**Kick-off memo: ducted table fan**

We sell to people who furnish homes and small studios in the mid-century style. They want a fan that looks and feels like an appliance of that time, and that stirs a whole room instead of cooling one chair. Please design a ducted table fan with a head that is aimed by hand. It need not oscillate. We plan for 30,000 a year.

**Use**
- Dry rooms, on a table or the floor.
- On high, the air is felt across a 5 m room.
- The head aims anywhere from level to within 10 degrees of straight up, and stays where it is left.
- One hand aims it, with no more than 20 N at the rim and without tipping the fan.

**Size and mass**
- No higher than 500 mm at any head angle, and within a 450 mm square seen from above, cord aside.
- No more than 7 kg with its cord.

**Electrical**
- 120 V, 60 Hz, at most 80 W; off and three speeds.
- Plugs into an earthed NEMA 5-15 outlet: flat blades 6.35 x 1.5 mm, 12.7 mm apart, and a 4.75 mm earth pin. At least 1.5 m of cord.
- A blocked propeller must not lead to a fire.

**Safety and strength**
- A 12 mm test finger, pushed with 10 N, reaches no blade and no live part.
- The fan stays upright on a 10 degree slope at any head angle.
- With the stand held down and the head at either end of its travel, a 60 N push on the controls bends nothing.

Processes and suppliers are open. Please show which targets are met by calculation and which still need a test.

**Design reasoning**

## What the targets ask of the head

Three demands pull against each other. The head must hold at every angle, so its pivots need friction. One hand must overcome that friction, and a light fan tips when pushed high up. So the head's weight has to balance close to the tilt axis.

The 60 N push is the strength case. The knob ends 130 mm behind the tilt axis, so at an end stop the push gives 60 x 0.13 = 7.8 N m.

## Where to hang the head

The head comes to about 4.6 kg (45 N). Its centre of mass lies about 14 mm ahead of an axis near the duct's rear edge.

| Choice | Taken | Alternative | Why it loses |
|---|---|---|---|
| Support | yoke, a pivot on each side | post behind the motor | centre of mass 122 mm ahead: 45 x 0.122 = 5.5 N m to hold |
| Tilt axis | 14 mm ahead of the duct's rear edge | middle of the duct's depth | centre of mass 36 mm behind: 1.6 N m to hold, so 3.2 N m to move, or 18 N at the rim; the fan tips forward first |
| Friction | disc springs under a lock nut | lock nut alone | the screw barely stretches, so slight wear frees the head |
| Front guard | 12 rings on six spokes | radial wires | 12 mm gaps at the rim need 55 wires of 2.5 mm; at the 40 mm badge they have 2.3 mm each |

The pivots sit 263 mm above the table. With the nose down, the knob is 266 mm from the yoke's foot, so the push brings at most 60 x 0.266 = 16 N m there. Even if one arm took all of that, its 14 x 2 mm tube would bend with 16,000 / 199 mm³ = 80 MPa, against a yield of 235.

## Friction that one hand can beat

Each pivot screw draws a tapped spacer fast against the yoke. A separate lock nut inside the duct then loads three disc springs to 340 N, so setting the friction never loosens the yoke. The springs clamp the duct between an acetal washer and the spacer, at mean radii of 6.9 and 5.4 mm. With a friction coefficient of 0.2, two pivots give 2 x 340 x 0.2 x 12.3 mm = 1.7 N m.

The weight needs about 0.63 N m. At the 180 mm rim the head therefore moves up with (1.7 + 0.63) / 0.18 = 13 N and down with 6 N. The springs are pressed 0.33 mm in all, so 0.1 mm of wear costs about a third of the friction, and the 1.1 N m left still holds the head. A washer keyed to the spacer's hexagon keeps the tilting from turning the nut.

A peg on the yoke runs in a notched plate on the duct and stops the head at 10 degrees below level and 90 above.

## Air through the duct, fingers kept out

A 244 mm propeller with five blades, pitched 32 degrees, turns at 1,500 rpm; its tips move at 19 m/s. The outer cone narrows from about 315 to 255 mm across and leaves some 5 mm round the tips. Twelve vents in the motor cup's floor let air pass along the motor.

The front rings leave 6.8 mm between them, and the first ring 8.5 mm to the badge. In the rear guard the widest gap, from the last ring to the outer cone, is 8.9 mm. A finger fits between that cone and the duct, but from there only a slot about 10 mm across leads on to the blades. Spokes midway between the main supports halve the free span of the rings, front and rear, so that a finger springs them apart less; whether 10 N gets it through is left to the test.

Three webs carry motor cup, cones and rear rings as one welded frame. Their 5.5 mm holes on M4 studs let the frame be centred in the duct.

## A stand that hides its weight

A drawn shell covers a 2.5 mm base plate, which bridges from the feet to the yoke and adds weight low down. The feet stand 136 mm apart in front, 78 mm behind and 219 mm from front to back. The rear ones lie about 148 mm behind the centre of mass, so a push at the rim's top, 443 mm up, tips the fan backwards at 60 x 148 / 443 = 20 N. With these feet 45 mm further forward it would tip at 14 N, only 1 N more than it takes to move the head up. A pull forward tips it at 60 x 71 / 443 = 9.6 N, against 6 N to move the head down. A moulded saddle covers the yoke's joint.

## Pieces and how they are made

At 30,000 a year, press and mould tools pay for themselves.

| Pieces | Material | Process and what it asks |
|---|---|---|
| Duct, cones, motor cup, cover, base | steel DC01, 0.6 to 1.2 mm | deep drawing; rounded corners, holes pierced afterwards; rims of duct and inner cone rolled over wire |
| Lugs, spider, centre disc, keyed washers | steel DC01, 1 to 2 mm | stamping; holes clear of bends |
| Webs, tilt stop, yoke plate, base plate | steel S235, 1.8 to 3 mm | stamping |
| Rings, spokes, rim wires | steel S355 wire, 2 to 3.2 mm | forming, resistance welding, then coating; electrodes must reach each crossing |
| Yoke | steel S235 tube | bending, flattening, piercing |
| Hub | steel S235 | turning; spigot staked into the spider |
| Spacers, stop peg | steel C10C | cold heading; no undercuts |
| Blades | aluminium 5052-H32, 0.8 mm | stamping; flat land under the rivets |
| Badge | brass C260, 0.5 mm | drawing, then crimping |
| Saddle, knob, cleats, friction washers | ABS, ABS V0, PA6 V0, acetal | injection moulding; draft, even walls |
| Feet | EPDM rubber | compression moulding |

Bought: a 60 W three-speed capacitor motor with a 130 °C thermal fuse, a 4 µF capacitor, a rotary switch, a fused NEMA 5-15 plug on 1.8 m of cord, springs and fasteners.

## Building it from the back

1. Weld and coat the grille, then crimp on the badge.
2. Roll the duct's rim, weld on lugs and stop, and coat it.
3. Weld and coat the rear frame. Fit motor, capacitor, wired cover and propeller, and check the tip gap.
4. Put the grille, then the frame, into the duct from behind, and centre the frame.
5. Join base, plate, feet, yoke and saddle.
6. Hang the head and set the pivot nuts by the force at the rim.

## Check against the brief

| Target | Verdict |
|---|---|
| 500 mm high | met: 450 mm, with the head about 30 degrees up |
| 450 mm square | met: 400 mm wide, under 375 mm deep |
| 7 kg | to be tested: about 6.1 kg (duct 1.3, motor 1.2, rest of head 2.1, stand 1.5), and the cord adds about 0.1 |
| Level to 80 degrees | met: -10 to 90 |
| Stays put; 20 N at the rim | to be tested: 6 to 13 N at the assumed friction |
| No tipping by hand | to be tested: estimated to tip at about 20 N backwards and 10 N forwards; open at the end stops |
| 10 degree slope | to be tested: estimated to tip at 14 degrees |
| Felt at 5 m | to be tested |
| 120 V, 80 W, three speeds | met by the motor's and switch's ratings: 60 W |
| Outlet, 1.5 m cord | met: NEMA 5-15 plug, 1.8 m |
| Blocked propeller | to be tested: thermal fuse in the winding |
| 12 mm finger at 10 N | to be tested: every gap that leads to the blades or live parts is smaller than the finger |
| 60 N on the controls | to be tested on the welded frame and the stand, once the frame's bending, the cover's slotted 0.8 mm face and the stop's welds (7.8 N m / 14.5 mm = 540 N) are worked out |

## What I accept, and what stays open

- Between moving and tipping there are about 7 N when the rim's top is pushed back, but less than 4 N when it is pulled forward. The pivot nuts must be set by measured force on every fan. Even so, a hand that pushes on against an end stop can tip the fan over. This is open: the buyer must say whether such a push counts as aiming. If it does, the front feet must stand about 77 mm further forward to withstand 20 N.
- A single 1.8 mm web is weak sideways. The frame relies on all three and the guard spokes, so its bending under the 60 N push must be calculated before the test.
- A slot of 9 mm along the axis stays open between outer cone and duct throat. It shows, and some air can leak back there. If the air isn't felt at 5 m, the cone must be lengthened to narrow it.
- The yoke, pivot and earth nuts need a second tool, and the yoke plate and the motor can be fitted the wrong way round. Jigs and work instructions must prevent that.

design.py (build123d, millimetres) builds the pieces and their assembly, and ends with product, the parts list, where each made piece names the folder of its shop programs. Part 1 of 2:

FILE: design.py
"""Ducted table fan: a tilting steel head with a wire grille, in a tube yoke on a drawn base."""

from math import atan2, copysign, cos, degrees, pi, radians, sin, sqrt

from build123d import *


# The head has its own axes: z runs forward from the pivots, y is up.
PIVOT_Z, TILT = 263, 12
TILT_DOWN, TILT_UP = -10, 90  # from level
THIRDS, BETWEEN = (90, 210, 330), (30, 150, 270)
M4_CLEAR, M6_CLEAR = 4.5, 6.6

# Drawn shells: one face as corners (radius, z, rounding), from the middle to the rim
SHELL_T, OUTER_T, CUP_T, BADGE_T = 0.8, 0.6, 1.2, 0.5
DUCT_R, DUCT_REAR, MOUTH_R, THROAT_Z = 180, -14, 133.5, 85
RIM_WIRE, CURL, CURL_R = 2, 3.65, 1.8  # the duct's rear edge is rolled over a wire
DUCT = [(130.8, THROAT_Z), (MOUTH_R, THROAT_Z, 2.5), (MOUTH_R, 123, 7), (164, 94, 60), (DUCT_R, 36, 270),
        (DUCT_R, DUCT_REAR, CURL_R), (DUCT_R - CURL, DUCT_REAR, CURL_R),
        (DUCT_R - CURL, DUCT_REAR + CURL, CURL_R), (DUCT_R - CURL_R, DUCT_REAR + CURL)]
INNER_R, INNER_RIM, INNER_REAR = 107, 131, -50
OUTER_CONE = [(125, 75), (128, 75, 2.5), (128, 48.7, 30), (157.7, 19, 2.5), (160, 19)]
CUP_R, CUP_Z, CUP_VENT_D, STANDOFF_D, STANDOFF_L = 58, 3, 10, 4.2, 4
CUP = [(15, CUP_Z), (CUP_R, CUP_Z, 4), (CUP_R, -63)]
COVER_R, COVER_Z, COVER_SCREW_Z, COVER_CLEAR = CUP_R + 0.4 + SHELL_T, -108, -56, 3.6
COVER = [(5.2, 0), (COVER_R, 0, 14), (COVER_R, -58)]
VENT_W, VENT_R, VENT_L = 4, 32, 17
BADGE_R, BADGE_Z, BADGE_DEPTH, NOTCH_W, NOTCH_FROM = 20, 140, 8.2, 4, 3
BADGE = [(0, 0), (17, 0, 3), (BADGE_R, -2, 1.5), (BADGE_R, -BADGE_DEPTH, 0.6), (BADGE_R - 2, -BADGE_DEPTH)]

# Front grille: rings at even steps on a dome, over six spokes
DOME_R, DOME_TOP, RINGS, RING_D, SPOKE_D, SPOKE_BEND, SPOKE_CHAMFER = 280, 138, 12, 2.5, 3.2, 4.8, 0.4
SPOKE_START, FIRST_RING, RING_STEP, SPOKE_OVER = 1.5, 6.1, 1.9, 0.25  # degrees on the dome
SET_DOWN, GUARD_SET_DOWN = 0.25, 0.2  # welded wires sink into each other
SPOKE_ARC = DOME_R - (RING_D + SPOKE_D) / 2 + SET_DOWN
EYE_X, EYE_Z, EYE_R = 150, 81, 4
DISC_D, DISC_T = 2 * (BADGE_R - BADGE_T), 1

# Rear frame: three webs carry the motor cup, both cones and the guard's rings
WEB_T, WEB_OFFSET, MOUNT_R, MOUNT_Z, MOUNT_HOLE = 1.8, 10, 167, 22, 5.5
GUARD_D, GUARD_FIRST, GUARD_PITCH = 2.5, 68, 9.5
GUARD_PLACES = (0, 1, 2, 3, 5, 6, 7, 8, 9)  # the inner cone takes place 4
GUARD_Z, GUARD_SLOPE, GUARD_ROOT_Z, GUARD_KNEE_R, GUARD_LAP = -13, 0.275, -26, 159.75, 13
LUG_T, LUG_W, LUG_NOSE, LUG_FOOT, STUD_D, STUD_L = 2, 16, 6, 14, 4, 12
GRILLE_LUG, FRAME_LUG = (12.5, 75), (6.8, 97)  # hole to bend, angle

# Propeller: a blade's x runs along its chord to the leading edge, its y outward
BLADES, BLADE_PHASE = 5, -8
BLADE = [(-16, 22, 3), (8, 22, 3), (26, 44, 60), (78, 87, 26), (32, 121, 70), (-21, 122, 16), (-24, 70, 200)]
BLADE_T, BLADE_PITCH, CAMBER_FROM, CAMBER_R = 0.8, 32, 22, 200
SPIDER_T, SPIDER_Z, SPIDER_R, ARM_W, PAD_W, PAD_L = 2, 61.5, 68, 10, 28, 20
RIVET_D, RIVET_HOLE, RIVETS = 3, 3.2, [(6, 46), (6, 62), (14, 54)]
HUB_D, HUB_H, HUB_CHAMFER, SET_SCREW_Z, SET_SCREW_L = 20, 14, 0.5, 7, 6
SPIGOT_D, SPIGOT_FLAT, SPIGOT_L, STAKE_D, STAKE_H = 12.8, 5.5, 3.7, 15, 1
SPIDER_HOLE = (13, SPIGOT_FLAT + 0.1)  # staking swells the spigot to fill it

# Bought capacitor motor, its switch and its cord
MOTOR_Z, MOTOR_L, MOTOR_PCD, MOTOR_TAP = CUP_Z - CUP_T, 58, 56, 10
LOCK_BORE, LOCK_D, LOCK_T = 4.3, 7, 0.5  # the motor screws press their conical lock washers flat, from 0.8 high
SHAFT_D, SHAFT_FLAT = 8, 3.2  # 8 motor shaft with a flat
CAPACITOR_AT, TERMINAL_X, TERMINAL_YS = (22, 22), 22, range(-20, 11, 5)  # on the motor's back
SPINDLE_D, SPINDLE_FLAT, SPINDLE_L = 6, 1.5, 20  # 6 D spindle
SWITCH_L, TAB_R, TAB_L, TAG_T, TAG_L = 16, 9, 6, 0.8, 14
LOCATOR_AT, LOCATOR_HOLE = (0, 11.5), 3.4  # the switch's peg keeps it from turning
CLIP_T, CLIP_GRIP, CLIP_BARB = 0.3, 0.2, 0.3  # its leaves press on the flat and its barbs bite into the knob
KNOB_D, KNOB_H, KNOB_WALL, KNOB_SEAT, KNOB_DRAFT = 33, 21, 2, 6, 4
FLUTES, FLUTE_R, FLUTE_DEPTH = 10, 4, 0.7
CORD_D, GRIP_D, GRIP_Z, PLUG_AT = 6.5, 12.7, -84, (-125, 215)
CLEAT_Z, CLEAT_STEP = -5, 5.4  # the step is in degrees round the duct
CLEAT_D, CLEAT_H, CLEAT_T, CLEAT_STEM, CLEAT_PILOT = 15, 12, 2.5, 9, 3.3
CORD_R = 173  # the cord loops round the middle cleat, between the other two

# Stand
TUBE_D, TUBE_WALL, YOKE_X, YOKE_R, YOKE_KNEE_R, YOKE_KNEE = 14, 2, 193, 172, 42, 18
FLAT_L, FLAT_OVER, FLAT_W = 31.5, 13, pi * (TUBE_D - TUBE_WALL) / 2 + TUBE_WALL
FLAT_CORNER = 3.8  # the flattening die rounds the corners and leaves no arch
BASE_RIM, BASE_TOP, BASE_LAND, BASE_CROWN, BASE_EDGE, BASE_DRAFT = 3, 52, 40, 330, 22, 5
BASE_FRONT, BASE_BACK, BASE_BOW, BASE_CORNER, BASE_ROLL = (108, -104), (63, 161), 12, 44, 6
YOKE_PLATE, YOKE_PLATE_T = [(-36, -24, 4), (36, -24, 4), (36, 10, 4), (-36, 10, 4)], 3
YOKE_Z, YOKE_VENT, BOLTS = BASE_TOP + YOKE_PLATE_T + TUBE_D / 2, 3, [(22, -15), (-22, -15)]
BASE_SKIRT, BASE_FLANGE = -6, 10.5  # the skirt is drawn long, then trimmed and rolled in to a flange
PLATE_T, FOOT_D, FOOT_H, FOOT_HOLE = 2.5, 20, BASE_RIM + SHELL_T, 6
FEET = [(-68, -79), (68, -79), (39, 140), (-39, 140)]
SADDLE = [(45, 145, -64, 16, 18), (75, 110, -33, 9, 11)]  # sections: z, width, front, back, corner
SADDLE_TOP, SADDLE_CROWN, SADDLE_EDGE, ARCH_W = 73.5, 700, 2.5, TUBE_D + 1.6
SADDLE_WALL, SADDLE_SCREWS, GATE_LAND_Y = 2, [(-44, -15), (44, -15)], 14.1
BOSS_D, BOSS_H, BOSS_PILOT, SADDLE_CLEAR = 7.2, 19, 3, 4

# Pivots: each spacer is screwed fast to the yoke; a lock nut sets the springs that clamp the duct against it
SPACER_D, SPACER_L = 12, YOKE_X - TUBE_D / 2 - DUCT_R
PIVOT_HOLE, JOURNAL_D, JOURNAL_L, KEY_AF, KEY_HOLE, KEY_L = 9.6, 9.3, 1.3, 8, 8.2, 3.5
FRICTION_D, FRICTION_T, KEYED_T = 18, 1, 2
SPRINGS, SPRING_T, SPRING_H = 3, 0.7, 0.89  # DIN 2093 A 12.5, 1.0 high when free: 340 N
FRICTION_AT = SHELL_T + 0.2  # the flat washer bridges the duct's curve
KEYED_AT = FRICTION_AT + FRICTION_T
SPRINGS_AT = KEYED_AT + KEYED_T
STOP, STOP_T, STOP_HOLE = [(-18, 16, 8), (-18, -18, 17), (18, -18, 8), (18, 16, 8)], 2.3, SPACER_D + 1
PEG_D, PEG_R, PEG_PLAY = 8, 14.5, 0.5  # on the yoke's far end, it runs in the stop's notch
PEG_L = SPACER_L - PEG_PLAY

UP, DOWN = (Align.CENTER, Align.CENTER, Align.MIN), (Align.CENTER, Align.CENTER, Align.MAX)
FLIP = Rot(0, 180, 0)


def line(corners):
    return FilletPolyline([c[:2] for c in corners], radius=[c[2] for c in corners[1:-1]])


def outline(corners):
    with BuildSketch() as plan:
        Polygon(*[c[:2] for c in corners], align=None)
        for x, y, rounding in [c for c in corners if len(c) > 2]:
            fillet(plan.vertices().sort_by_distance((x, y, 0))[0], rounding)
    return plan.sketch


def other_face(corners, t):
    """The corners of a sheet's other face, which lies t to the right."""
    points = [Vector(c[:2]) for c in corners]
    rights = [(b - a).normalized().rotate(Axis.Z, -90) for a, b in zip(points, points[1:])]
    return [(*tuple(p + (m + n) * t / (1 + m.dot(n)))[:2], *[r + copysign(t, m.cross(n).Z) for r in c[2:]])
            for c, p, m, n in zip(corners, points, rights[:1] + rights, rights + rights[-1:])]


def wall(corners, t):
    return outline(corners + other_face(corners, t)[::-1])


def d_shape(d, flat):
    with BuildSketch() as section:
        Circle(d / 2)
        split(bisect_by=Plane.YZ.offset(flat), keep=Keep.BOTTOM)
    return section.sketch


def hexagon(flats):
    with BuildSketch() as section:
        RegularPolygon(flats / 2, 6, major_radius=False)
    return section.sketch


def drawn(corners, t):
    with BuildPart() as shell:
        with BuildSketch(Plane.XZ):
            add(wall(corners, t))
        revolve()
    return shell.part


def fold(t, angle):
    """Where a flange lies beyond a bend about y, with an inside radius of one thickness."""
    centre = 2 * t if angle > 0 else -t
    return Pos(0, 0, centre) * Rot(0, -angle, 0) * Pos(0, 0, -centre)


def flange(t, x, y, heading, width, length, angle):
    with BuildPart() as bent:
        with BuildSketch(Plane.YZ):
            Rectangle(width, t, align=(Align.CENTER, Align.MIN))
        revolve(axis=Axis((0, 0, 2 * t if angle > 0 else -t), (0, -angle, 0)), revolution_arc=abs(angle))
        with BuildSketch(fold(t, angle)):
            add(outline([(0, -width / 2), (length, -width / 2, 2 * t), (length, width / 2, 2 * t), (0, width / 2)]))
        extrude(amount=t)
    return Pos(x, y) * Rot(0, 0, heading) * bent.part


def flanged(t, corners, flanges):
    """Bent sheet: corners are (x, y, rounding), flanges (x, y, heading, width, length, angle)."""
    with BuildPart() as sheet:
        extrude(outline(corners), t, dir=(0, 0, 1))
        add([flange(t, *sizes) for sizes in flanges])
    return sheet.part


def radial(angle, r, z):
    """A place on a round wall, with its z pointing outward."""
    return Rot(0, 0, angle) * Pos(r, 0, z) * Rot(0, 90, 0)


def dome(angle, radius=DOME_R):
    return radius * sin(radians(angle)), DOME_TOP - DOME_R + radius * cos(radians(angle))


def web_edge(r):
    return r, GUARD_Z + GUARD_SLOPE * (r - GUARD_FIRST)


def guard_z(r):
    return web_edge(sqrt(r**2 - WEB_OFFSET**2))[1] - GUARD_D / 2 + GUARD_SET_DOWN


def turned(x, y, angle):
    return tuple(Vector(x, y).rotate(Axis.Z, angle))[:2]


# Places of rings and holes
LAST_RING = FIRST_RING + (RINGS - 1) * RING_STEP
GRILLE_RINGS = [dome(FIRST_RING + k * RING_STEP) for k in range(RINGS)]
GUARD_RINGS = [GUARD_FIRST + k * GUARD_PITCH for k in GUARD_PLACES]
PIVOTS = [radial(a, DUCT_R, 0) for a in (0, 180)]
CLEAT_SCREWS = [radial(270 + k * CLEAT_STEP, DUCT_R, CLEAT_Z) for k in (-1, 0, 1)]
MOTOR_SCREWS = [turned(MOTOR_PCD / 2, 0, a) for a in (45, 135, 225, 315)]
CUP_VENTS, CUP_EARTH = [turned(45, 0, a) for a in range(0, 360, 30)], turned(48, 0, 195)
CUP_SCREWS = [radial(a, CUP_R, COVER_SCREW_Z) for a in BETWEEN]
COVER_EARTH, *COVER_VENTS = PolarLocations(VENT_R, 18, start_angle=270)
COVER_SCREWS = [radial(a, COVER_R, COVER_Z - COVER_SCREW_Z) for a in BETWEEN]
GRIP = radial(270, COVER_R, COVER_Z - GRIP_Z)

# The inner cone's lip lies on the webs and guard spokes, and its rim is rolled over a wire
ROLL, ROLL_R = CURL - 2 * SHELL_T, RIM_WIRE / 2
INNER_CONE = [web_edge(INNER_R - 7), (*web_edge(INNER_R), 2.5), (INNER_R, -22, 20), (INNER_RIM - 5, INNER_REAR, 3),
              (INNER_RIM, INNER_REAR, ROLL_R), (INNER_RIM, INNER_REAR + ROLL, ROLL_R),
              (INNER_RIM - ROLL, INNER_REAR + ROLL, ROLL_R), (INNER_RIM - ROLL, INNER_REAR + ROLL_R)]

# Outlines and flanges of the bent sheets
WEB_ROOT, WEB_FRONT, FIN_IN, FIN_OUT, FIN_Z = CUP_R - 0.6, MOUNT_Z - 2 * WEB_T, INNER_R - 0.3, INNER_R + 5, -17
WEB = [(WEB_ROOT, GUARD_ROOT_Z), (62, GUARD_ROOT_Z, 2), (*web_edge(65), 3),
       (*web_edge(FIN_IN), 1), (FIN_IN, FIN_Z, 1), (FIN_OUT, FIN_Z, 2), (*web_edge(FIN_OUT), 1.5),
       (*web_edge(156), 5), (173, 6, 2), (173, WEB_FRONT), (157.1, WEB_FRONT, 3), (147.5, 28, 2), (66, 5, 3), (WEB_ROOT, -2)]
WEB_FOOT = (MOUNT_R, WEB_FRONT, 90, 12, 12, 90)
ARM, ARMS = [(18, 0, 2), (SPIDER_R, 0), (SPIDER_R, ARM_W, 2)], range(0, 360, 360 // BLADES)
SPIDER = [(*turned(x, y, a), *rounding) for a in ARMS for x, y, *rounding in ARM]
SPIDER_PADS = [(*turned(SPIDER_R - PAD_W / 2, 0, a), a - 90, PAD_W, PAD_L, -BLADE_PITCH) for a in ARMS]
BLADE_SEATS = [Rot(0, 0, a - 90) * fold(SPIDER_T, -BLADE_PITCH) * Pos(0, 0, SPIDER_T) for a in ARMS]

# The base plate bridges from the feet to the yoke, and the base's flange is tacked under its corners
PLATE_HALF = [(93, -99, 16), (93, -68, 8), (38, -68, 3), (38, 127, 3), (56, 127, 8), (56, 156, 16)]
PLATE = PLATE_HALF + [(-x, *rest) for x, *rest in reversed(PLATE_HALF)]
PLATE_TOP, PLATE_LOW = BASE_TOP - SHELL_T, FOOT_H + PLATE_T
PLATE_SIDE = [(-105, PLATE_LOW), (-57, PLATE_LOW, PLATE_T), (-27, PLATE_TOP, 2 * PLATE_T),
              (16, PLATE_TOP, 2 * PLATE_T), (117, PLATE_LOW, PLATE_T), (160, PLATE_LOW)]


def make_duct(corners=DUCT):
    with BuildPart() as duct:
        add(drawn(corners, SHELL_T))
        with Locations(PIVOTS):
            Hole(PIVOT_HOLE / 2, 3)
        with Locations(CLEAT_SCREWS):
            Hole(M4_CLEAR / 2, 3)
    return duct.part


def lug(reach, angle):
    corners = [(-LUG_W / 2, -LUG_NOSE, 4), (LUG_W / 2, -LUG_NOSE, 4), (LUG_W / 2, reach), (-LUG_W / 2, reach)]
    return corners, [(0, reach, 90, LUG_W, LUG_FOOT, angle)]


def make_lug(reach, angle):
    with BuildPart() as part:
        add(flanged(LUG_T, *lug(reach, angle)))
        Hole(STUD_D / 2)  # M4 clinch stud
    return part.part


def stop_plan():
    play = degrees(PEG_PLAY / PEG_R)
    with BuildSketch() as plan:
        add(outline(STOP))
        with BuildLine(mode=Mode.PRIVATE):
            track = CenterArc((0, 0), PEG_R, 270 - TILT_UP + play, TILT_UP - TILT_DOWN - 2 * play)
        SlotArc(track, PEG_D + 2 * PEG_PLAY, mode=Mode.SUBTRACT)
        fillet([plan.vertices().sort_by_distance(track @ end * 1.25)[0] for end in (0, 1)], 1.2)
    return plan.sketch


def make_tilt_stop():
    with BuildPart() as stop:
        extrude(stop_plan(), STOP_T)
        Hole(STOP_HOLE / 2)
    return stop.part


def make_pin(d, length):
    with BuildPart() as pin:
        Cylinder(d / 2, length, align=UP)
    return pin.part


def make_ring(radius, wire):
    with BuildPart() as ring:
        Torus(radius, wire / 2)
    return ring.part


def rod(path, d):
    with BuildPart() as bent:
        with BuildSketch(Plane(path @ 0, z_dir=path % 0)):
            Circle(d / 2)
        sweep(path=path)
    return bent.part


def long_spoke_path():
    with BuildLine(Plane.XZ) as side:
        arc = RadiusArc(dome(SPOKE_START, SPOKE_ARC), dome(LAST_RING, SPOKE_ARC), SPOKE_ARC)
        x, z = dome(LAST_RING, SPOKE_ARC - SPOKE_BEND)
        TangentArc(arc @ 1, (x + SPOKE_BEND, z), tangent=arc % 1)
        line([(x + SPOKE_BEND, z), (x + SPOKE_BEND, EYE_Z, SPOKE_BEND), (EYE_X, EYE_Z)])
    with BuildLine(Plane.XY.offset(EYE_Z)) as eye:
        loop = CenterArc((EYE_X, EYE_R), EYE_R, -90, 180)
        PolarLine(loop @ 1, 2 * EYE_R, 180)
    return Wire(side.edges() + eye.edges())


def make_long_spoke():
    return rod(long_spoke_path(), SPOKE_D)


def short_spoke_path():
    with BuildLine(Plane.XZ) as path:
        RadiusArc(dome(FIRST_RING - SPOKE_OVER, SPOKE_ARC), dome(LAST_RING + SPOKE_OVER, SPOKE_ARC), SPOKE_ARC)
    return path.wire()


def make_short_spoke():
    with BuildPart() as spoke:
        add(rod(short_spoke_path(), SPOKE_D))
        chamfer(spoke.faces().filter_by(GeomType.PLANE).edges(), SPOKE_CHAMFER)
    return spoke.part


def make_centre_disc():
    with BuildPart() as disc:
        Cylinder(DISC_D / 2, DISC_T, align=UP)
    return disc.part


def make_badge(corners=BADGE):
    with BuildPart() as badge:
        add(drawn(corners, BADGE_T))
        with BuildSketch(Plane.XY.offset(-NOTCH_FROM)):
            with Locations((0, BADGE_R)):
                Rectangle(NOTCH_W, BADGE_R)
            with Locations((0, -BADGE_R / 2)):
                Rectangle(2 * BADGE_R, NOTCH_W)
        extrude(amount=-BADGE_DEPTH, mode=Mode.SUBTRACT)
    return badge.part


def make_outer_cone():
    return drawn(OUTER_CONE, OUTER_T)


def make_inner_cone():
    return drawn(INNER_CONE, SHELL_T)


def make_web():
    with BuildPart() as web:
        add(flanged(WEB_T, WEB, [WEB_FOOT]))
        with Locations(Pos(MOUNT_R, MOUNT_Z, WEB_OFFSET) * Rot(90, 0, 0)):
            Hole(MOUNT_HOLE / 2, 3)
    return web.part


def guard_spoke_path():
    """It laps the motor cup, runs along the front of the rings, and laps the outer cone."""
    root, ahead = CUP_R + SPOKE_D / 2, ((GUARD_D + SPOKE_D) / 2 - GUARD_SET_DOWN) * sqrt(1 + GUARD_SLOPE**2)
    knee_z = guard_z(GUARD_KNEE_R) + ahead
    with BuildLine(Plane.XZ) as path:
        line([(root, GUARD_ROOT_Z), (root, guard_z(root) + ahead, SPOKE_BEND), (GUARD_KNEE_R, knee_z, SPOKE_BEND),
              (GUARD_KNEE_R - GUARD_LAP, knee_z + GUARD_LAP)])
    return path.wire()


def make_guard_spoke():
    return rod(guard_spoke_path(), SPOKE_D)


def make_motor_cup():
    with BuildPart() as cup:
        add(drawn(CUP, CUP_T))
        with Locations(CUP_EARTH, *MOTOR_SCREWS):
            Hole(M4_CLEAR / 2)
        with Locations(CUP_VENTS):
            Hole(CUP_VENT_D / 2)
        with Locations(CUP_SCREWS):
            Hole(STANDOFF_D / 2, 3)  # M3 clinch standoff
    return cup.part


def make_motor_cover():
    with BuildPart() as cover:
        add(drawn(COVER, SHELL_T))
        with BuildSketch(), Locations(COVER_VENTS):
            SlotCenterToCenter(VENT_L, VENT_W)
        extrude(amount=-SHELL_T, mode=Mode.SUBTRACT)
        with Locations(LOCATOR_AT):
            Hole(LOCATOR_HOLE / 2)
        with Locations(COVER_EARTH):
            Hole(M4_CLEAR / 2)
        with Locations(COVER_SCREWS):
            Hole(COVER_CLEAR / 2, 3)
        with Locations(GRIP):
            Hole(GRIP_D / 2, 3)
    return cover.part


def make_blade():
    with BuildPart() as blade:
        with BuildSketch(Plane.XZ):
            with BuildLine():
                land = Line((-30, 0), (CAMBER_FROM, 0))
                JernArc(land @ 1, land % 1, CAMBER_R, 20)
                offset(amount=BLADE_T, side=Side.LEFT)
            make_face()
        extrude(amount=-130)
        extrude(outline(BLADE), 20, both=True, mode=Mode.INTERSECT)
        with Locations(RIVETS):
            Hole(RIVET_HOLE / 2)
    return blade.part


def make_spider():
    with BuildPart() as spider:
        add(flanged(SPIDER_T, SPIDER, SPIDER_PADS))
        extrude(d_shape(*SPIDER_HOLE), SPIDER_T, mode=Mode.SUBTRACT)
        with Locations(BLADE_SEATS), Locations(RIVETS):
            Hole(RIVET_HOLE / 2, 2)
    return spider.part


def make_hub(staked=True):
    with BuildPart() as hub:
        Cylinder(HUB_D / 2, HUB_H, align=UP)
        chamfer(hub.edges().filter_by(GeomType.CIRCLE), HUB_CHAMFER)
        extrude(d_shape(SPIGOT_D, SPIGOT_FLAT), -SPIDER_T if staked else -SPIGOT_L)
        if staked:
            with Locations((0, 0, -SPIDER_T)):
                Cylinder(STAKE_D / 2, STAKE_H, align=DOWN)
        Hole(SHAFT_D / 2)
        with Locations(radial(0, HUB_D / 2, SET_SCREW_Z)):
            Hole(5 / 2, HUB_D / 2)  # M5
    return hub.part

def spindle_outline(gap):
    return d_shape(SPINDLE_D + 2 * gap, SPINDLE_FLAT + gap)

def make_knob():
    ceiling = KNOB_H - KNOB_WALL
    with BuildPart() as knob:
        with BuildSketch() as grip:
            Circle(KNOB_D / 2)
            with PolarLocations(KNOB_D / 2 + FLUTE_R - FLUTE_DEPTH, FLUTES):
                Circle(FLUTE_R, mode=Mode.SUBTRACT)
            fillet(grip.vertices(), FLUTE_R)
        extrude(amount=KNOB_H)
        draft(knob.faces().filter_by(GeomType.CYLINDER), Plane.XY, KNOB_DRAFT)
        fillet(knob.edges().group_by(Axis.Z)[-1], KNOB_WALL)
        with BuildSketch():
            Circle((KNOB_D - FLUTE_DEPTH) / 2 - KNOB_WALL)
        extrude(amount=ceiling, taper=KNOB_DRAFT, mode=Mode.SUBTRACT)
        with BuildSketch(Plane.XY.offset(ceiling - KNOB_SEAT)):
            add(spindle_outline(CLIP_T + 1.4))
        extrude(amount=KNOB_SEAT, taper=-1)
        fillet(knob.edges().filter_by_position(Axis.Z, ceiling - 0.1, ceiling + 0.1).filter_by(Plane.XY), 0.5)
        with BuildSketch(Plane.XY.offset(ceiling)):
            add(spindle_outline(CLIP_T - 0.02))  # seat of the clip for a 6 D spindle
        extrude(amount=-KNOB_SEAT, mode=Mode.SUBTRACT)
    return knob.part


def make_cord_cleat():
    with BuildPart() as cleat:
        Cone(CLEAT_STEM / 2 - 0.2, CLEAT_STEM / 2, CLEAT_H, align=UP)
        with Locations((0, 0, CLEAT_H)):
            Cylinder(CLEAT_D / 2, CLEAT_T, align=DOWN)
        Cone(CLEAT_PILOT / 2, CLEAT_PILOT / 2 - 0.15, CLEAT_H, align=UP, mode=Mode.SUBTRACT)
    return cleat.part


def yoke_path():
    knee_x = YOKE_X - YOKE_R + (YOKE_R - YOKE_KNEE_R) * sin(radians(YOKE_KNEE))
    with BuildLine() as path:
        rise = JernArc((knee_x, YOKE_Z), (1, 0), YOKE_KNEE_R, YOKE_KNEE)
        arm = JernArc(rise @ 1, rise % 1, YOKE_R, 90 - YOKE_KNEE)
        Line(arm @ 1, (YOKE_X, PIVOT_Z + FLAT_OVER))
        mirror(about=Plane.YZ)
        Line((-knee_x, YOKE_Z), (knee_x, YOKE_Z))
    return Plane.XZ * path.wire()


def make_yoke():
    path, top = yoke_path(), PIVOT_Z + FLAT_OVER
    neck = Plane.XY.offset(top - FLAT_L - 1.2 * TUBE_D)
    with BuildPart() as end:
        with BuildSketch(neck):
            Circle(TUBE_D / 2)
        with BuildSketch(Plane.XY.offset(top - FLAT_L)) as flat, Locations((TUBE_WALL - TUBE_D / 2, 0)):
            RectangleRounded(2 * TUBE_WALL, FLAT_W, TUBE_WALL - 0.1)
        loft()
        extrude(flat.sketch, FLAT_L)
        with BuildSketch(Plane.YZ), Locations((0, top)):
            RectangleRounded(FLAT_W + 0.1, 100, FLAT_CORNER, align=(Align.CENTER, Align.MAX))
        extrude(amount=TUBE_D, both=True, mode=Mode.INTERSECT)
        with BuildSketch(neck) as bore:
            Circle(TUBE_D / 2 - TUBE_WALL)
        loft([bore.sketch.face(), Vertex(TUBE_WALL - TUBE_D / 2, 0, top - FLAT_L)], mode=Mode.SUBTRACT)
        with Locations(radial(0, 0, PIVOT_Z)):
            Hole(M6_CLEAR / 2)
    with BuildPart() as yoke:
        add(rod(path, TUBE_D))
        add(rod(path, TUBE_D - 2 * TUBE_WALL), mode=Mode.SUBTRACT)
        split(bisect_by=neck, keep=Keep.BOTTOM)
        with PolarLocations(YOKE_X, 2):
            add(end.part)
        with Locations((0, 0, YOKE_Z + TUBE_D / 2)):
            Hole(YOKE_VENT / 2, TUBE_D / 2)
    return yoke.part


def make_yoke_plate():
    with BuildPart() as plate:
        extrude(outline(YOKE_PLATE), YOKE_PLATE_T)
        with Locations(BOLTS):
            Hole(M6_CLEAR / 2)
    return plate.part


def make_stop_peg():
    return make_pin(PEG_D, PEG_L)


def make_spacer():
    with BuildPart() as spacer:
        Cylinder(SPACER_D / 2, SPACER_L, align=UP)
        Cylinder(JOURNAL_D / 2, JOURNAL_L, align=DOWN)
        extrude(hexagon(KEY_AF), -KEY_L)
        Hole(6 / 2)  # M6
    return spacer.part


def make_washer(bore, d, t):
    with BuildPart() as washer:
        Cylinder(d / 2, t, align=UP)
        Hole(bore / 2)
    return washer.part


def make_friction_washer():
    return make_washer(PIVOT_HOLE, FRICTION_D, FRICTION_T)


def make_keyed_washer():
    with BuildPart() as washer:
        Cylinder(FRICTION_D / 2, KEYED_T, align=UP)
        extrude(hexagon(KEY_HOLE), KEYED_T, mode=Mode.SUBTRACT)
    return washer.part


def crown(inset=0):
    """All that lies under the base's top: a flat land that runs out into a dome."""
    with BuildPart() as body:
        with BuildSketch(Plane.YZ):
            with BuildLine():
                land = Line((0, BASE_TOP - inset), (BASE_LAND, BASE_TOP - inset))
                arc = JernArc(land @ 1, land % 1, BASE_CROWN - inset, -50)
                Polyline(arc @ 1, (0, (arc @ 1).Y), land @ 0)
            make_face()
        revolve()
    return body.part


def base_plan():
    (xf, yf), (xb, yb) = BASE_FRONT, BASE_BACK
    with BuildSketch() as plan:
        with BuildLine():
            SagittaArc((-xf, yf), (xf, yf), -BASE_BOW)
            SagittaArc((xf, yf), (xb, yb), -BASE_BOW)
            SagittaArc((xb, yb), (-xb, yb), -BASE_BOW / 2)
            SagittaArc((-xb, yb), (-xf, yf), -BASE_BOW)
        make_face()
        fillet(plan.vertices(), BASE_CORNER)
    return plan.sketch


def base_body(inset, rim):
    with BuildPart() as body:
        with BuildSketch(Plane.XY.offset(BASE_SKIRT)):
            add(base_plan())
            offset(amount=-inset)
        extrude(amount=BASE_TOP - BASE_SKIRT + 1, taper=BASE_DRAFT)
        add(crown(inset), mode=Mode.INTERSECT)
        fillet(body.faces().filter_by(GeomType.REVOLUTION).edges().filter_by(GeomType.BSPLINE), BASE_EDGE - inset)
        split(bisect_by=Plane.XY.offset(rim))
    return body.part


def make_base(rolled=True):
    with BuildPart() as base:
        if rolled:
            for inset, mode in ((0, Mode.ADD), (SHELL_T, Mode.SUBTRACT)):
                with BuildPart(mode=mode) as body:
                    add(base_body(inset, BASE_RIM + inset))
                    fillet(body.edges().group_by(Axis.Z)[0], BASE_ROLL - inset)
            with BuildSketch():
                add(base_plan())
                offset(amount=-BASE_FLANGE)
            extrude(amount=2 * BASE_RIM, mode=Mode.SUBTRACT)
        else:
            add(base_body(0, BASE_SKIRT + 3))
            add(base_body(SHELL_T, BASE_SKIRT + 1), mode=Mode.SUBTRACT)
        with Locations(BOLTS):
            Hole(M6_CLEAR / 2)
        with Locations(SADDLE_SCREWS):
            Hole(SADDLE_CLEAR / 2)
    return base.part


def make_base_plate():
    with BuildPart() as plate:
        with BuildSketch(Plane.YZ):
            add(wall(PLATE_SIDE, PLATE_T))
        extrude(amount=100, both=True)
        extrude(outline(PLATE), BASE_TOP, dir=(0, 0, 1), mode=Mode.INTERSECT)
        with Locations(BOLTS):
            Hole(M6_CLEAR / 2)
        with Locations(FEET):
            Hole(FOOT_HOLE / 2)
    return plate.part


def make_foot():
    with BuildPart() as foot:
        Cone(FOOT_D / 2 - 1, FOOT_D / 2, FOOT_H, align=UP)
        fillet(foot.edges().sort_by(Axis.Z)[0], 1)
        Cylinder(FOOT_HOLE / 2, PLATE_LOW, align=UP)
        with Locations((0, 0, PLATE_LOW)):
            Cone(FOOT_HOLE / 2 + 0.8, FOOT_HOLE / 2 - 0.5, 4, align=UP)  # barb
        Cone(6.5, 6, FOOT_H - 2.5, align=UP, mode=Mode.SUBTRACT)
        Cone(1.3, 1.1, PLATE_LOW + 2, align=UP, mode=Mode.SUBTRACT)
    return foot.part


def saddle_body(inset=0):
    with BuildPart() as body:
        for z, width, front, back, corner in SADDLE:
            with BuildSketch(Plane.XY.offset(z)), Locations((0, (front + back + 0.4 * inset) / 2)):
                RectangleRounded(width - 2.3 * inset, back - front - 2.4 * inset, corner - inset)
        loft()
        with Locations((0, 0, SADDLE_TOP - SADDLE_CROWN)):
            Cylinder(SADDLE_CROWN - inset, 200, rotation=(90, 0, 0), mode=Mode.INTERSECT)
        fillet(body.faces().sort_by(Axis.Z)[-1].edges(), SADDLE_EDGE - inset)
        split(bisect_by=Plane.XZ.offset(-GATE_LAND_Y))
    return body.part


def make_saddle():
    with BuildPart() as saddle:
        add(saddle_body())
        add(saddle_body(SADDLE_WALL), mode=Mode.SUBTRACT)
        with Locations((0, 0, BASE_TOP)), Locations(SADDLE_SCREWS):
            Cone(BOSS_D / 2, BOSS_D / 2 + 0.2, BOSS_H, align=UP)
            Cone(BOSS_PILOT / 2, BOSS_PILOT / 2 - 0.2, BOSS_H - 0.2, align=UP, mode=Mode.SUBTRACT)
        add(crown(), mode=Mode.SUBTRACT)
        with BuildSketch(Plane.YZ):
            SlotCenterPoint((0, 40), (0, YOKE_Z), ARCH_W)
        extrude(amount=100, both=True, mode=Mode.SUBTRACT)
    return saddle.part


# Bought parts


def make_screw(d, length, head_d, head_h, rim=0.45, point=0.6):
    """A cross-recessed screw; rim is the straight part of its head."""
    with BuildPart() as screw:
        with BuildSketch(Plane.XZ):
            with BuildLine():
                Polyline((0, head_h), (0, -length), (d / 2 - min(point, 0.4 * d), -length), (d / 2, point - length),
                         (d / 2, 0), (head_d / 2, 0), (head_d / 2, rim * head_h))
                TangentArc((0, head_h), (head_d / 2, rim * head_h), tangent=(1, 0))
            make_face()
        revolve()
        for turn in (0, 90):
            with BuildSketch(Plane.XZ.rotated((0, 0, turn))):
                Polygon((-d / 2, head_h), (0, 0.2), (d / 2, head_h), align=None)
            extrude(amount=d / 12, both=True, mode=Mode.SUBTRACT)
    return screw.part


def make_set_screw():
    with BuildPart() as screw:
        Cylinder(5 / 2, SET_SCREW_L, align=DOWN)
        extrude(hexagon(2.5), -3, mode=Mode.SUBTRACT)
    return screw.part


def make_nut(d, flats, height, collar=0):
    with BuildPart() as nut:
        extrude(hexagon(flats), height)
        Cylinder(0.45 * flats, height + collar, align=UP)
        Hole(d / 2)
    return nut.part


def make_flange_nut():
    with BuildPart() as nut:
        add(make_nut(4, 7, 4, 1.7))
        add(make_washer(4, 10, 1))
    return nut.part


def make_disc_spring():
    inside, outside, half = 6.2 / 2, 12.5 / 2, SPRING_H / 2
    with BuildPart() as spring:
        with BuildSketch(Plane.XZ):
            Polygon((outside, -half), (outside, SPRING_T - half), (inside, half), (inside, half - SPRING_T), align=None)
        revolve()
    return spring.part


def make_knob_clip():
    with BuildPart() as clip:
        extrude(spindle_outline(CLIP_T), -KNOB_SEAT)
        with Locations([radial(a, (SPINDLE_D + CLIP_T) / 2, -KNOB_SEAT / 2) for a in (120, 240)]):
            Cone(2 * CLIP_BARB, 0.1, CLIP_T / 2 + CLIP_BARB, align=UP)
        extrude(d_shape(SPINDLE_D, SPINDLE_FLAT - CLIP_GRIP), -KNOB_SEAT, mode=Mode.SUBTRACT)
        with Locations((SPINDLE_FLAT, 0)):
            Box(2, 0.6, KNOB_SEAT, align=DOWN, mode=Mode.SUBTRACT)  # the seam parts the two leaves
    return clip.part


def make_rivet():
    grip = BLADE_T + SPIDER_T
    with BuildPart() as rivet:
        with BuildSketch(Plane.XZ):
            with BuildLine():
                Polyline((2.6, 0), (RIVET_D / 2, 0), (RIVET_D / 2, -grip / 2), (0, -grip / 2), (0, 1.8))
                TangentArc((0, 1.8), (2.6, 0), tangent=(1, 0))
            make_face()
        revolve()
        mirror(about=Plane.XY.offset(-grip / 2))
    return rivet.part


def make_motor():
    with BuildPart() as motor:
        Cylinder(76 / 2, MOTOR_L, align=DOWN)
        fillet(motor.edges().filter_by(GeomType.CIRCLE), 3)
        with BuildSketch(Plane.XY.offset(-MOTOR_L / 2)):
            RectangleRounded(78, 78, 24)
        extrude(amount=12, both=True)  # stator stack
        with Locations((0, 0, -MOTOR_L / 2)):
            Cylinder(26 / 2, MOTOR_L + 16)  # bearing housings
        with Locations((TERMINAL_X, -5, -MOTOR_L)):
            Box(8, 35, 8, align=DOWN)  # terminal block
        Hole(SHAFT_D / 2 + 0.02)
        with Locations(MOTOR_SCREWS):
            Hole(4 / 2, MOTOR_TAP)  # M4
        with Locations((0, 0, -MOTOR_L)), Locations(CAPACITOR_AT):
            Cylinder(4 / 2, MOTOR_TAP, align=UP, mode=Mode.SUBTRACT)
    return motor.part


def make_motor_shaft():
    with BuildPart() as shaft:
        with Locations((0, 0, -MOTOR_L - 6)):
            Cylinder(SHAFT_D / 2 - 0.01, MOTOR_L + 6 + SPIDER_Z + SPIDER_T + HUB_H - MOTOR_Z, align=UP)
        with Locations((SHAFT_FLAT + 1, 0, SPIDER_Z - MOTOR_Z)):
            Box(2, SHAFT_D, 2 * HUB_H, align=UP, mode=Mode.SUBTRACT)
    return shaft.part


def make_capacitor():
    with BuildPart() as capacitor:
        Box(12, 10, 2, align=DOWN)
        with Locations((-24, 0)):
            Box(37, 14, 24, align=DOWN)
        Hole(M4_CLEAR / 2)
    return capacitor.part


def make_earth_tag():
    with BuildPart() as tag:
        Cylinder(4, TAG_T, align=DOWN)
        with Locations((TAG_L / 2, 0)):
            Box(TAG_L, 4, TAG_T, align=DOWN)
        with Locations((TAG_L - 4, 0, -2)):
            Cylinder(1.8, 8, rotation=(0, 90, 0))
        Hole(4.3 / 2)
    return tag.part


def make_switch():
    with BuildPart() as switch:
        Cylinder(28 / 2, SWITCH_L, align=DOWN)
        Cylinder(10 / 2, 7, align=UP)  # M10 x 0.75 bush
        with Locations(LOCATOR_AT):
            Cylinder(3 / 2, 1.5, align=UP)
        with Locations((0, 0, -SWITCH_L)), PolarLocations(TAB_R, 4):
            Box(0.8, 4.8, TAB_L, align=DOWN)
        with Locations((0, 0, -10)):
            Cylinder(SPINDLE_D / 2 + 0.03, 20, align=UP, mode=Mode.SUBTRACT)
    return switch.part


def make_switch_spindle():
    with BuildPart() as spindle:
        Cylinder(SPINDLE_D / 2, 20)
        extrude(d_shape(SPINDLE_D, SPINDLE_FLAT), SPINDLE_L + SHELL_T)
    return spindle.part


def make_cord_grip():
    with BuildPart() as grip:
        Cylinder(16 / 2, 4, align=UP)
        Cylinder(GRIP_D / 2 - 0.05, 1.5, align=DOWN)
        with Locations((0, 0, -1.5)):
            Cone(GRIP_D / 2 - 1, GRIP_D / 2 + 0.4, 6, align=DOWN)
        Hole(CORD_D / 2)
    return grip.part


def make_plug():
    with BuildPart() as plug:  # NEMA 5-15P
        Box(26, 34, 22, align=UP)
        fillet(plug.edges().filter_by(Axis.Y), 6)
        with Locations((0, -24, 11)):
            Cylinder(5.5, 14, rotation=(90, 0, 0))
        with Locations((0, 25, 16)), GridLocations(12.7, 0, 2, 1):
            Box(1.5, 16, 6.35)
        with Locations((0, 27, 4.1)):
            Cylinder(4.75 / 2, 20, rotation=(90, 0, 0))
    return plug.part


HEAD = Pos(0, 0, PIVOT_Z) * Rot(90 - TILT, 0, 0)


def at(x, y, z, place=HEAD):
    return (place * Pos(x, y, z)).position


def way(x, y, z, place=HEAD):
    return at(x, y, z, place) - place.position


def copies(name, count):
    return [f"{name}-{k + 1}" for k in range(count)]


def put(names, source, travel):
    return {"put": [names] if isinstance(names, str) else names, "from": source, "travel": travel}


def put_each(name, places, travel):
    return [put(f"{name}-{k + 1}", way(0, 0, 1, place), travel) for k, place in enumerate(places)]


def thread(d, pitch, x, y, z0, z1, male=False):
    return {"male": male, "d": d, "pitch": pitch, "from": [x, y, z0], "to": [x, y, z1]}


def lead(colour, *points):
    return {"d": 1.8, "finish": f"{colour} plastic", "through": [["head", *point] for point in points]}


if __name__ == "__main__":
    thirds = [HEAD * Rot(0, 0, a) for a in THIRDS]
    between = [HEAD * Rot(0, 0, a) for a in BETWEEN]
    eyes = [p * Pos(EYE_X, EYE_R, EYE_Z) * Rot(0, 0, degrees(atan2(EYE_R, EYE_X))) * Rot(180, 0, 0) for p in thirds]
    mounts = [p * Pos(MOUNT_R, 0, MOUNT_Z) for p in thirds]
    studs = [p * Pos(0, 0, -SPOKE_D / 2 - LUG_T) for p in eyes] + [p * Pos(0, 0, LUG_T) * FLIP for p in mounts]
    seats = [p * Pos(0, 0, SPOKE_D / 2) for p in eyes] + [p * Pos(0, 0, -WEB_T) * FLIP for p in mounts]
    pivots, cleats = HEAD * PIVOTS, HEAD * CLEAT_SCREWS
    stacks = [p * FLIP for p in pivots]
    springs = [p * Pos(0, 0, SPRINGS_AT + (k + 0.5) * SPRING_H) * Rot(0, 180 * k, 0) for k in range(SPRINGS) for p in stacks]
    rotor = HEAD * Rot(0, 0, BLADE_PHASE)
    spider = rotor * Pos(0, 0, SPIDER_Z)
    set_screw = spider * radial(0, SHAFT_FLAT + SET_SCREW_L, SPIDER_T + SET_SCREW_Z)
    motor_back = HEAD * Pos(0, 0, MOTOR_Z - MOTOR_L)
    cover = HEAD * Pos(0, 0, COVER_Z) * FLIP
    earths = [HEAD * Pos(*CUP_EARTH, CUP_Z) * Rot(0, 0, -75), cover * COVER_EARTH * Rot(0, 0, 90)]
    tags = [p * Pos(0, 0, -t) for p, t in zip(earths, (CUP_T, SHELL_T))]
    plug = Pos(*PLUG_AT) * Rot(0, 0, 30)
    front = [HEAD * Pos(0, 0, z) * make_ring(r, RING_D) for r, z in GRILLE_RINGS]
    rear = [HEAD * Pos(0, 0, guard_z(r)) * make_ring(r, GUARD_D) for r in GUARD_RINGS]
    m4x8, m4_nut, m6_nut = make_screw(4, 8, 8, 3.1), make_nut(4, 7, 3.2, 1.8), make_nut(6, 10, 5.2, 1.8)
    rivet, blade, web = make_rivet(), make_blade(), make_web()

    assembly = Compound(children=[
        make_base(),  # Base-1
        make_base_plate(),  # Base plate-1
        *[Pos(x, y) * make_foot() for x, y in FEET],  # Foot
        make_yoke(),  # Yoke-1
        Pos(0, 0, BASE_TOP) * make_yoke_plate(),  # Yoke plate-1
        radial(0, TUBE_D / 2 - YOKE_X, PIVOT_Z - PEG_R) * make_stop_peg(),  # Stop peg-1
        *[Pos(x, y, BASE_TOP + YOKE_PLATE_T) * make_screw(6, 16, 12, 4.6) for x, y in BOLTS],  # Yoke screw
        *[Pos(x, y, PLATE_TOP - PLATE_T) * FLIP * m6_nut for x, y in BOLTS],  # Yoke nut
        make_saddle(),  # Saddle-1
        *[Pos(x, y, PLATE_TOP - 0.1) * FLIP * make_screw(3.5, 13, 6.6, 2.9, point=2.8) for x, y in SADDLE_SCREWS],  # Saddle screw
        *[p * make_spacer() for p in pivots],  # Spacer
        *[p * Pos(0, 0, SPACER_L + 2 * TUBE_WALL) * make_screw(6, 25, 14, 3.7, rim=0.1) for p in pivots],  # Pivot screw
        *[p * Pos(0, 0, FRICTION_AT) * make_friction_washer() for p in stacks],  # Friction washer
        *[p * Pos(0, 0, KEYED_AT) * make_keyed_washer() for p in stacks],  # Keyed washer
        *[p * make_disc_spring() for p in springs],  # Disc spring
        *[p * Pos(0, 0, SPRINGS_AT + SPRINGS * SPRING_H) * m6_nut for p in stacks],  # Pivot nut
        HEAD * make_duct(),  # Duct-1
        HEAD * Pos(0, 0, DUCT_REAR + CURL_R) * make_ring(DUCT_R - CURL_R, RIM_WIRE),  # Rim wire-1
        HEAD * Pos(-DUCT_R, 0) * Rot(0, -90, 0) * make_tilt_stop(),  # Tilt stop-1
        *[p * Pos(0, 0, -SPOKE_D / 2 - LUG_T) * Rot(0, 0, -90) * make_lug(*GRILLE_LUG) for p in eyes],  # Grille lug
        *[p * Rot(0, 0, -90) * make_lug(*FRAME_LUG) for p in mounts],  # Frame lug
        *[p * make_pin(STUD_D, STUD_L) for p in studs],  # Lug stud
        *[p * make_flange_nut() for p in seats],  # Lug nut
        *[p * make_long_spoke() for p in thirds],  # Long spoke
        *[p * make_short_spoke() for p in between],  # Short spoke
        front[0],  # Grille ring A-1
        front[1],  # Grille ring B-1
        front[2],  # Grille ring C-1
        front[3],  # Grille ring D-1
        front[4],  # Grille ring E-1
        front[5],  # Grille ring F-1
        front[6],  # Grille ring G-1
        front[7],  # Grille ring H-1
        front[8],  # Grille ring I-1
        front[9],  # Grille ring J-1
        front[10],  # Grille ring K-1
        front[11],  # Grille ring L-1
        HEAD * Pos(0, 0, BADGE_Z - BADGE_DEPTH + BADGE_T) * make_centre_disc(),  # Centre disc-1
        HEAD * Pos(0, 0, BADGE_Z) * make_badge(),  # Badge-1

        HEAD * make_motor_cup(),  # Motor cup-1

        *[p * FLIP * make_washer(3, STANDOFF_D, STANDOFF_L) for p in HEAD * CUP_SCREWS],  # Cup standoff
        *[p * Pos(0, WEB_OFFSET) * Rot(90, 0, 0) * web for p in thirds],  # Web
        HEAD * make_outer_cone(),  # Outer cone-1
        HEAD * make_inner_cone(),  # Inner cone-1
        HEAD * Pos(0, 0, INNER_REAR + ROLL_R) * make_ring(INNER_RIM - ROLL_R, RIM_WIRE),  # Cone wire-1
        rear[0],  # Guard ring A-1
        rear[1],  # Guard ring B-1
        rear[2],  # Guard ring C-1
        rear[3],  # Guard ring D-1
        rear[4],  # Guard ring E-1
        rear[5],  # Guard ring F-1
        rear[6],  # Guard ring G-1
        rear[7],  # Guard ring H-1
        rear[8],  # Guard ring I-1
        *[p * make_guard_spoke() for p in between],  # Guard spoke
        HEAD * Pos(0, 0, MOTOR_Z) * make_motor(),  # Motor-1
        rotor * Pos(0, 0, MOTOR_Z) * make_motor_shaft(),  # Motor shaft-1
        *[HEAD * Pos(x, y, CUP_Z) * make_washer(LOCK_BORE, LOCK_D, LOCK_T) for x, y in MOTOR_SCREWS],  # Motor lock washer
        *[HEAD * Pos(x, y, CUP_Z + LOCK_T) * m4x8 for x, y in MOTOR_SCREWS],  # Motor screw
        motor_back * Pos(*CAPACITOR_AT) * make_capacitor(),  # Capacitor-1
        motor_back * Pos(*CAPACITOR_AT, -2) * FLIP * m4x8,  # Capacitor screw-1
        *[p * m4x8 for p in earths],  # Earth screw
        *[p * make_earth_tag() for p in tags],  # Earth tag
        *[p * Pos(0, 0, -TAG_T) * FLIP * m4_nut for p in tags],  # Earth nut
        cover * make_motor_cover(),  # Motor cover-1
        *[p * make_screw(3, 5, 5.6, 2.4) for p in cover * COVER_SCREWS],  # Cover screw
        cover * Pos(0, 0, -SHELL_T) * make_switch(),  # Switch-1
        cover * Pos(0, 0, -SHELL_T) * make_switch_spindle(),  # Switch spindle-1
        cover * make_nut(10, 16, 5),  # Switch nut-1
        cover * Pos(0, 0, SPINDLE_L + KNOB_WALL - KNOB_H) * make_knob(),  # Knob-1
        cover * Pos(0, 0, SPINDLE_L) * make_knob_clip(),  # Knob clip-1
        cover * GRIP * make_cord_grip(),  # Cord grip-1
        *[p * Pos(0, 0, -SHELL_T - 0.05) * FLIP * make_cord_cleat() for p in cleats],  # Cord cleat
        *[p * make_screw(4, 12, 9.5, 2, rim=0.4) for p in cleats],  # Cleat screw
        spider * make_spider(),  # Spider-1
        spider * Pos(0, 0, SPIDER_T) * make_hub(),  # Hub-1
        set_screw * make_set_screw(),  # Set screw-1
        *[p * blade for p in spider * BLADE_SEATS],  # Blade
        *[spider * p * Pos(x, y, BLADE_T) * rivet for p in BLADE_SEATS for x, y in RIVETS],  # Rivet
        plug * make_plug(),  # Plug-1
    ])

    GREEN, BRASS, GOLD, BLACK = "#4f917c paint", "#c9a57c paint", "#c2a062 paint", "black paint"
    SHEET, MILD, HEADED = "steel DC01", "mild steel S235", "cold-heading steel C10C"
    WIRE = "structural steel S355"
    grille_rings = [f"Grille ring {letter}" for letter in "ABCDEFGHIJKL"]
    guard_rings = [f"Guard ring {letter}" for letter in "ABCDEFGHI"]
    made = [
        (["Base", "Duct", "Grille lug", "Frame lug", "Motor cover"], SHEET, GREEN),
        (["Motor cup", "Outer cone", "Inner cone", "Spider"], SHEET, BLACK),
        (["Centre disc"], SHEET, BRASS),
        (["Keyed washer"], SHEET, "zinc steel"),
        (["Yoke", "Yoke plate", "Tilt stop", "Base plate"], MILD, GREEN),
        (["Web"], MILD, BLACK),
        (["Rim wire"], WIRE, GREEN),
        (["Long spoke", "Short spoke", *grille_rings], WIRE, BRASS),
        (["Guard spoke", "Cone wire", *guard_rings], WIRE, BLACK),
        (["Hub"], MILD, "blackened steel"),
        (["Badge"], "brass C260", "brass"),
        (["Spacer"], HEADED, "nickel"),
        (["Stop peg"], HEADED, GREEN),
        (["Blade"], "aluminium 5052-H32", BLACK),
        (["Saddle"], "ABS", GOLD),
        (["Knob"], "ABS V0", "black plastic"),
        (["Cord cleat"], "PA6 V0", "black plastic"),
        (["Friction washer"], "acetal (POM)", "black plastic"),
        (["Foot"], "rubber EPDM", "black rubber"),
    ]
    MOTOR = "capacitor fan motor 120 V 60 Hz 60 W 1500 rpm, 3 speeds, with thermal fuse 130 C"
    SWITCH = "rotary switch 250 V 3 A, off and 3 speeds, with detents"
    pieces = {name: {"folder": name.lower().replace(" ", "_"), "material": material, "finish": finish}
              for names, material, finish in made for name in names}
    pieces["Spacer"]["threads"] = [thread(6, 1, 0, 0, SPACER_L, -KEY_L)]
    pieces["Hub"]["threads"] = [{"male": False, "d": 5, "pitch": 0.8,
                                 "from": [HUB_D / 2, 0, SET_SCREW_Z], "to": [SHAFT_D / 2, 0, SET_SCREW_Z]}]
    for name in ("Badge", "Base", "Duct", "Hub", "Inner cone"):
        pieces[name]["set"] = True
    # Capacitor, cover, pivot and set screws have a thread-locking patch, which their names leave out
    pieces |= {f"{name} screw": {"bought": "ISO7045 M4x8", "finish": "blackened steel"} for name in ("Motor", "Capacitor", "Earth")}
    pieces |= {
        "Yoke screw": {"bought": "ISO7045 M6x16"},
        "Yoke nut": {"bought": "ISO7040 M6"},
        "Saddle screw": {"bought": "TAPPING 3.5x13"},
        "Lug stud": {"bought": "STUD M4x12", "finish": "blackened steel"},
        "Lug nut": {"bought": "flange lock nut M4 with nylon insert", "material": "steel", "finish": "blackened steel",
                    "threads": [thread(4, 0.7, 0, 0, 0, 4)]},
        "Cup standoff": {"bought": "STANDOFF M3x4"},
        "Cover screw": {"bought": "ISO7045 M3x5"},
        "Pivot screw": {"bought": "truss head screw M6x25, JIS B1111", "material": "steel", "finish": "nickel",
                        "threads": [thread(6, 1, 0, 0, 0, -25, True)]},
        "Disc spring": {"bought": "disc spring DIN 2093 A 12.5 x 6.2 x 0.7", "material": "spring steel",
                        "finish": "blackened steel", "flexible": True},
        "Pivot nut": {"bought": "ISO7040 M6"},
        "Cleat screw": {"bought": "wafer head screw for plastics 4x12", "material": "steel", "finish": "blackened steel",
                        "threads": [thread(4, -1.8, 0, 0, 0, -12, True)]},
        "Set screw": {"bought": "ISO4026 M5x6"},
        "Rivet": {"bought": "RIVET 3x2.8", "finish": "blackened steel"},
        "Motor": {"bought": MOTOR, "material": "steel", "finish": "blackened steel", "grams": 1100,
                  "threads": [thread(4, 0.7, x, y, 0, -MOTOR_TAP) for x, y in MOTOR_SCREWS]
                  + [thread(4, 0.7, *CAPACITOR_AT, -MOTOR_L, MOTOR_TAP - MOTOR_L)]},
        "Motor shaft": {"bought": MOTOR, "material": "steel", "finish": "blackened steel", "grams": 55},
        "Motor lock washer": {"bought": "serrated conical lock washer M4, 4.3 x 7 x 0.5", "material": "spring steel",
                              "finish": "blackened steel"},
        "Capacitor": {"bought": "motor run capacitor 4 uF 250 V", "material": "plastic", "finish": "black plastic", "grams": 18},
        "Earth tag": {"bought": "earth ring terminal M4, toothed", "material": "brass", "finish": "brass"},
        "Earth nut": {"bought": "ISO10511 M4"},
        "Switch": {"bought": SWITCH, "material": "plastic", "finish": "black plastic", "grams": 16,
                   "threads": [thread(10, 0.75, 0, 0, 0, 7, True)]},
        "Switch spindle": {"bought": SWITCH, "material": "steel", "finish": "steel", "grams": 5},
        "Switch nut": {"bought": "ISO4035 M10x0.75"},
        "Knob clip": {"bought": "barbed spring clip for 6 D spindle", "material": "spring steel", "finish": "steel", "flexible": True},
        "Cord grip": {"bought": "strain relief bushing for 6.5 cord", "material": "nylon", "finish": "black plastic"},
        "Plug": {"bought": "mains plug NEMA 5-15P with fuse 2.5 A 125 V, on 1.8 m of 3 x 18 AWG cord",
                 "material": "PVC", "finish": "black plastic", "grams": 30},
    }

    long_spokes, short_spokes, webs = copies("Long spoke", 3), copies("Short spoke", 3), copies("Web", 3)
    grille_rings, guard_rings = [f"{name}-1" for name in grille_rings], [f"{name}-1" for name in guard_rings]
    guard_spokes, lugs = copies("Guard spoke", 3), copies("Grille lug", 3) + copies("Frame lug", 3)
    lug_studs, lug_nuts = copies("Lug stud", 6), copies("Lug nut", 6)
    stack = copies("Friction washer", 2) + copies("Keyed washer", 2) + copies("Disc spring", 2 * SPRINGS) + copies("Pivot nut", 2)
    AHEAD, BEHIND, ABOVE, BELOW = way(0, 0, 1), way(0, 0, -1), [0, 0, 1], [0, 0, -1]
    cord_end = (at(0, 7.5 - COVER_R, GRIP_Z), way(0, 1, 0))
    terminals = [(at(TERMINAL_X, y, -8, motor_back), AHEAD) for y in TERMINAL_YS]  # frame, neutral, 3 taps, 2 for the capacitor
    tabs = [at(*turned(TAB_R, 0, a), -SHELL_T - SWITCH_L - TAB_L, cover) for a in (270, 0, 180, 90)]  # common, 3 speeds
    cup_tag, cover_tag = [(at(TAG_L, 0, -2, p), way(-1, 0, 0, p)) for p in tags]
    bond = (cover_tag[0], -cover_tag[1])

    product = {
        "name": "Ducted table fan",
        "yearly": 30000,
        "pieces": pieces,
        "bodies": {
            "stand": ["Base-1"],
            "head": ["Duct-1", "Rim wire-1", "Tilt stop-1", *lugs, *lug_studs, *lug_nuts,
                     *copies("Cord cleat", 3), *copies("Cleat screw", 3),
                     *long_spokes, *short_spokes, *grille_rings, "Centre disc-1", "Badge-1",
                     "Motor cup-1", *copies("Cup standoff", 3), *webs, *guard_rings, *guard_spokes,
                     "Outer cone-1", "Inner cone-1", "Cone wire-1",
                     "Motor-1", *copies("Motor lock washer", 4), *copies("Motor screw", 4), "Capacitor-1", "Capacitor screw-1",
                     *copies("Earth screw", 2), *copies("Earth tag", 2), *copies("Earth nut", 2),
                     "Motor cover-1", *copies("Cover screw", 3), "Switch-1", "Switch nut-1", "Cord grip-1"],
            "propeller": ["Motor shaft-1", "Spider-1", "Hub-1", "Set screw-1",
                          *copies("Blade", BLADES), *copies("Rivet", len(RIVETS) * BLADES)],
            "knob": ["Switch spindle-1", "Knob-1", "Knob clip-1"],
        },
        "joins": [
            # Wires are resistance welded, lugs and stop spot welded, and the webs TIG welded to cup and cones.
            *[[ring, spoke, "weld"] for ring in grille_rings for spoke in long_spokes + short_spokes],
            *[["Centre disc-1", spoke, "weld"] for spoke in long_spokes],
            *[[part, "Duct-1", "weld"] for part in lugs + ["Tilt stop-1"]],
            *[[part, arm, "weld"] for part in ["Motor cup-1", "Outer cone-1", "Inner cone-1", *guard_rings] for arm in webs + guard_spokes],
            ["Base-1", "Base plate-1", "weld"],  # TIG tacks at the four corners
            ["Yoke plate-1", "Yoke-1", "weld"],  # MIG, along both sides of the tube
            ["Stop peg-1", "Yoke-1", "weld"],  # projection weld
            # Studs and standoffs clinch themselves: the sheet flows into a groove under a toothed head
            *[[stud, lug, "press"] for stud, lug in zip(lug_studs, lugs)],
            *[[standoff, "Motor cup-1", "press"] for standoff in copies("Cup standoff", 3)],
            ["Duct-1", "Rim wire-1", "crimp"],  # rolled round the wire
            ["Inner cone-1", "Cone wire-1", "crimp"],  # rolled round the wire
            ["Badge-1", "Centre disc-1", "crimp"],
            ["Hub-1", "Spider-1", "stake"],
            ["Knob clip-1", "Knob-1", "press"],
            ["Knob clip-1", "Switch spindle-1", "clamp"],
            ["Cord grip-1", "Motor cover-1", "snap"],
            *[[foot, "Base plate-1", "snap"] for foot in copies("Foot", 4)],
        ],
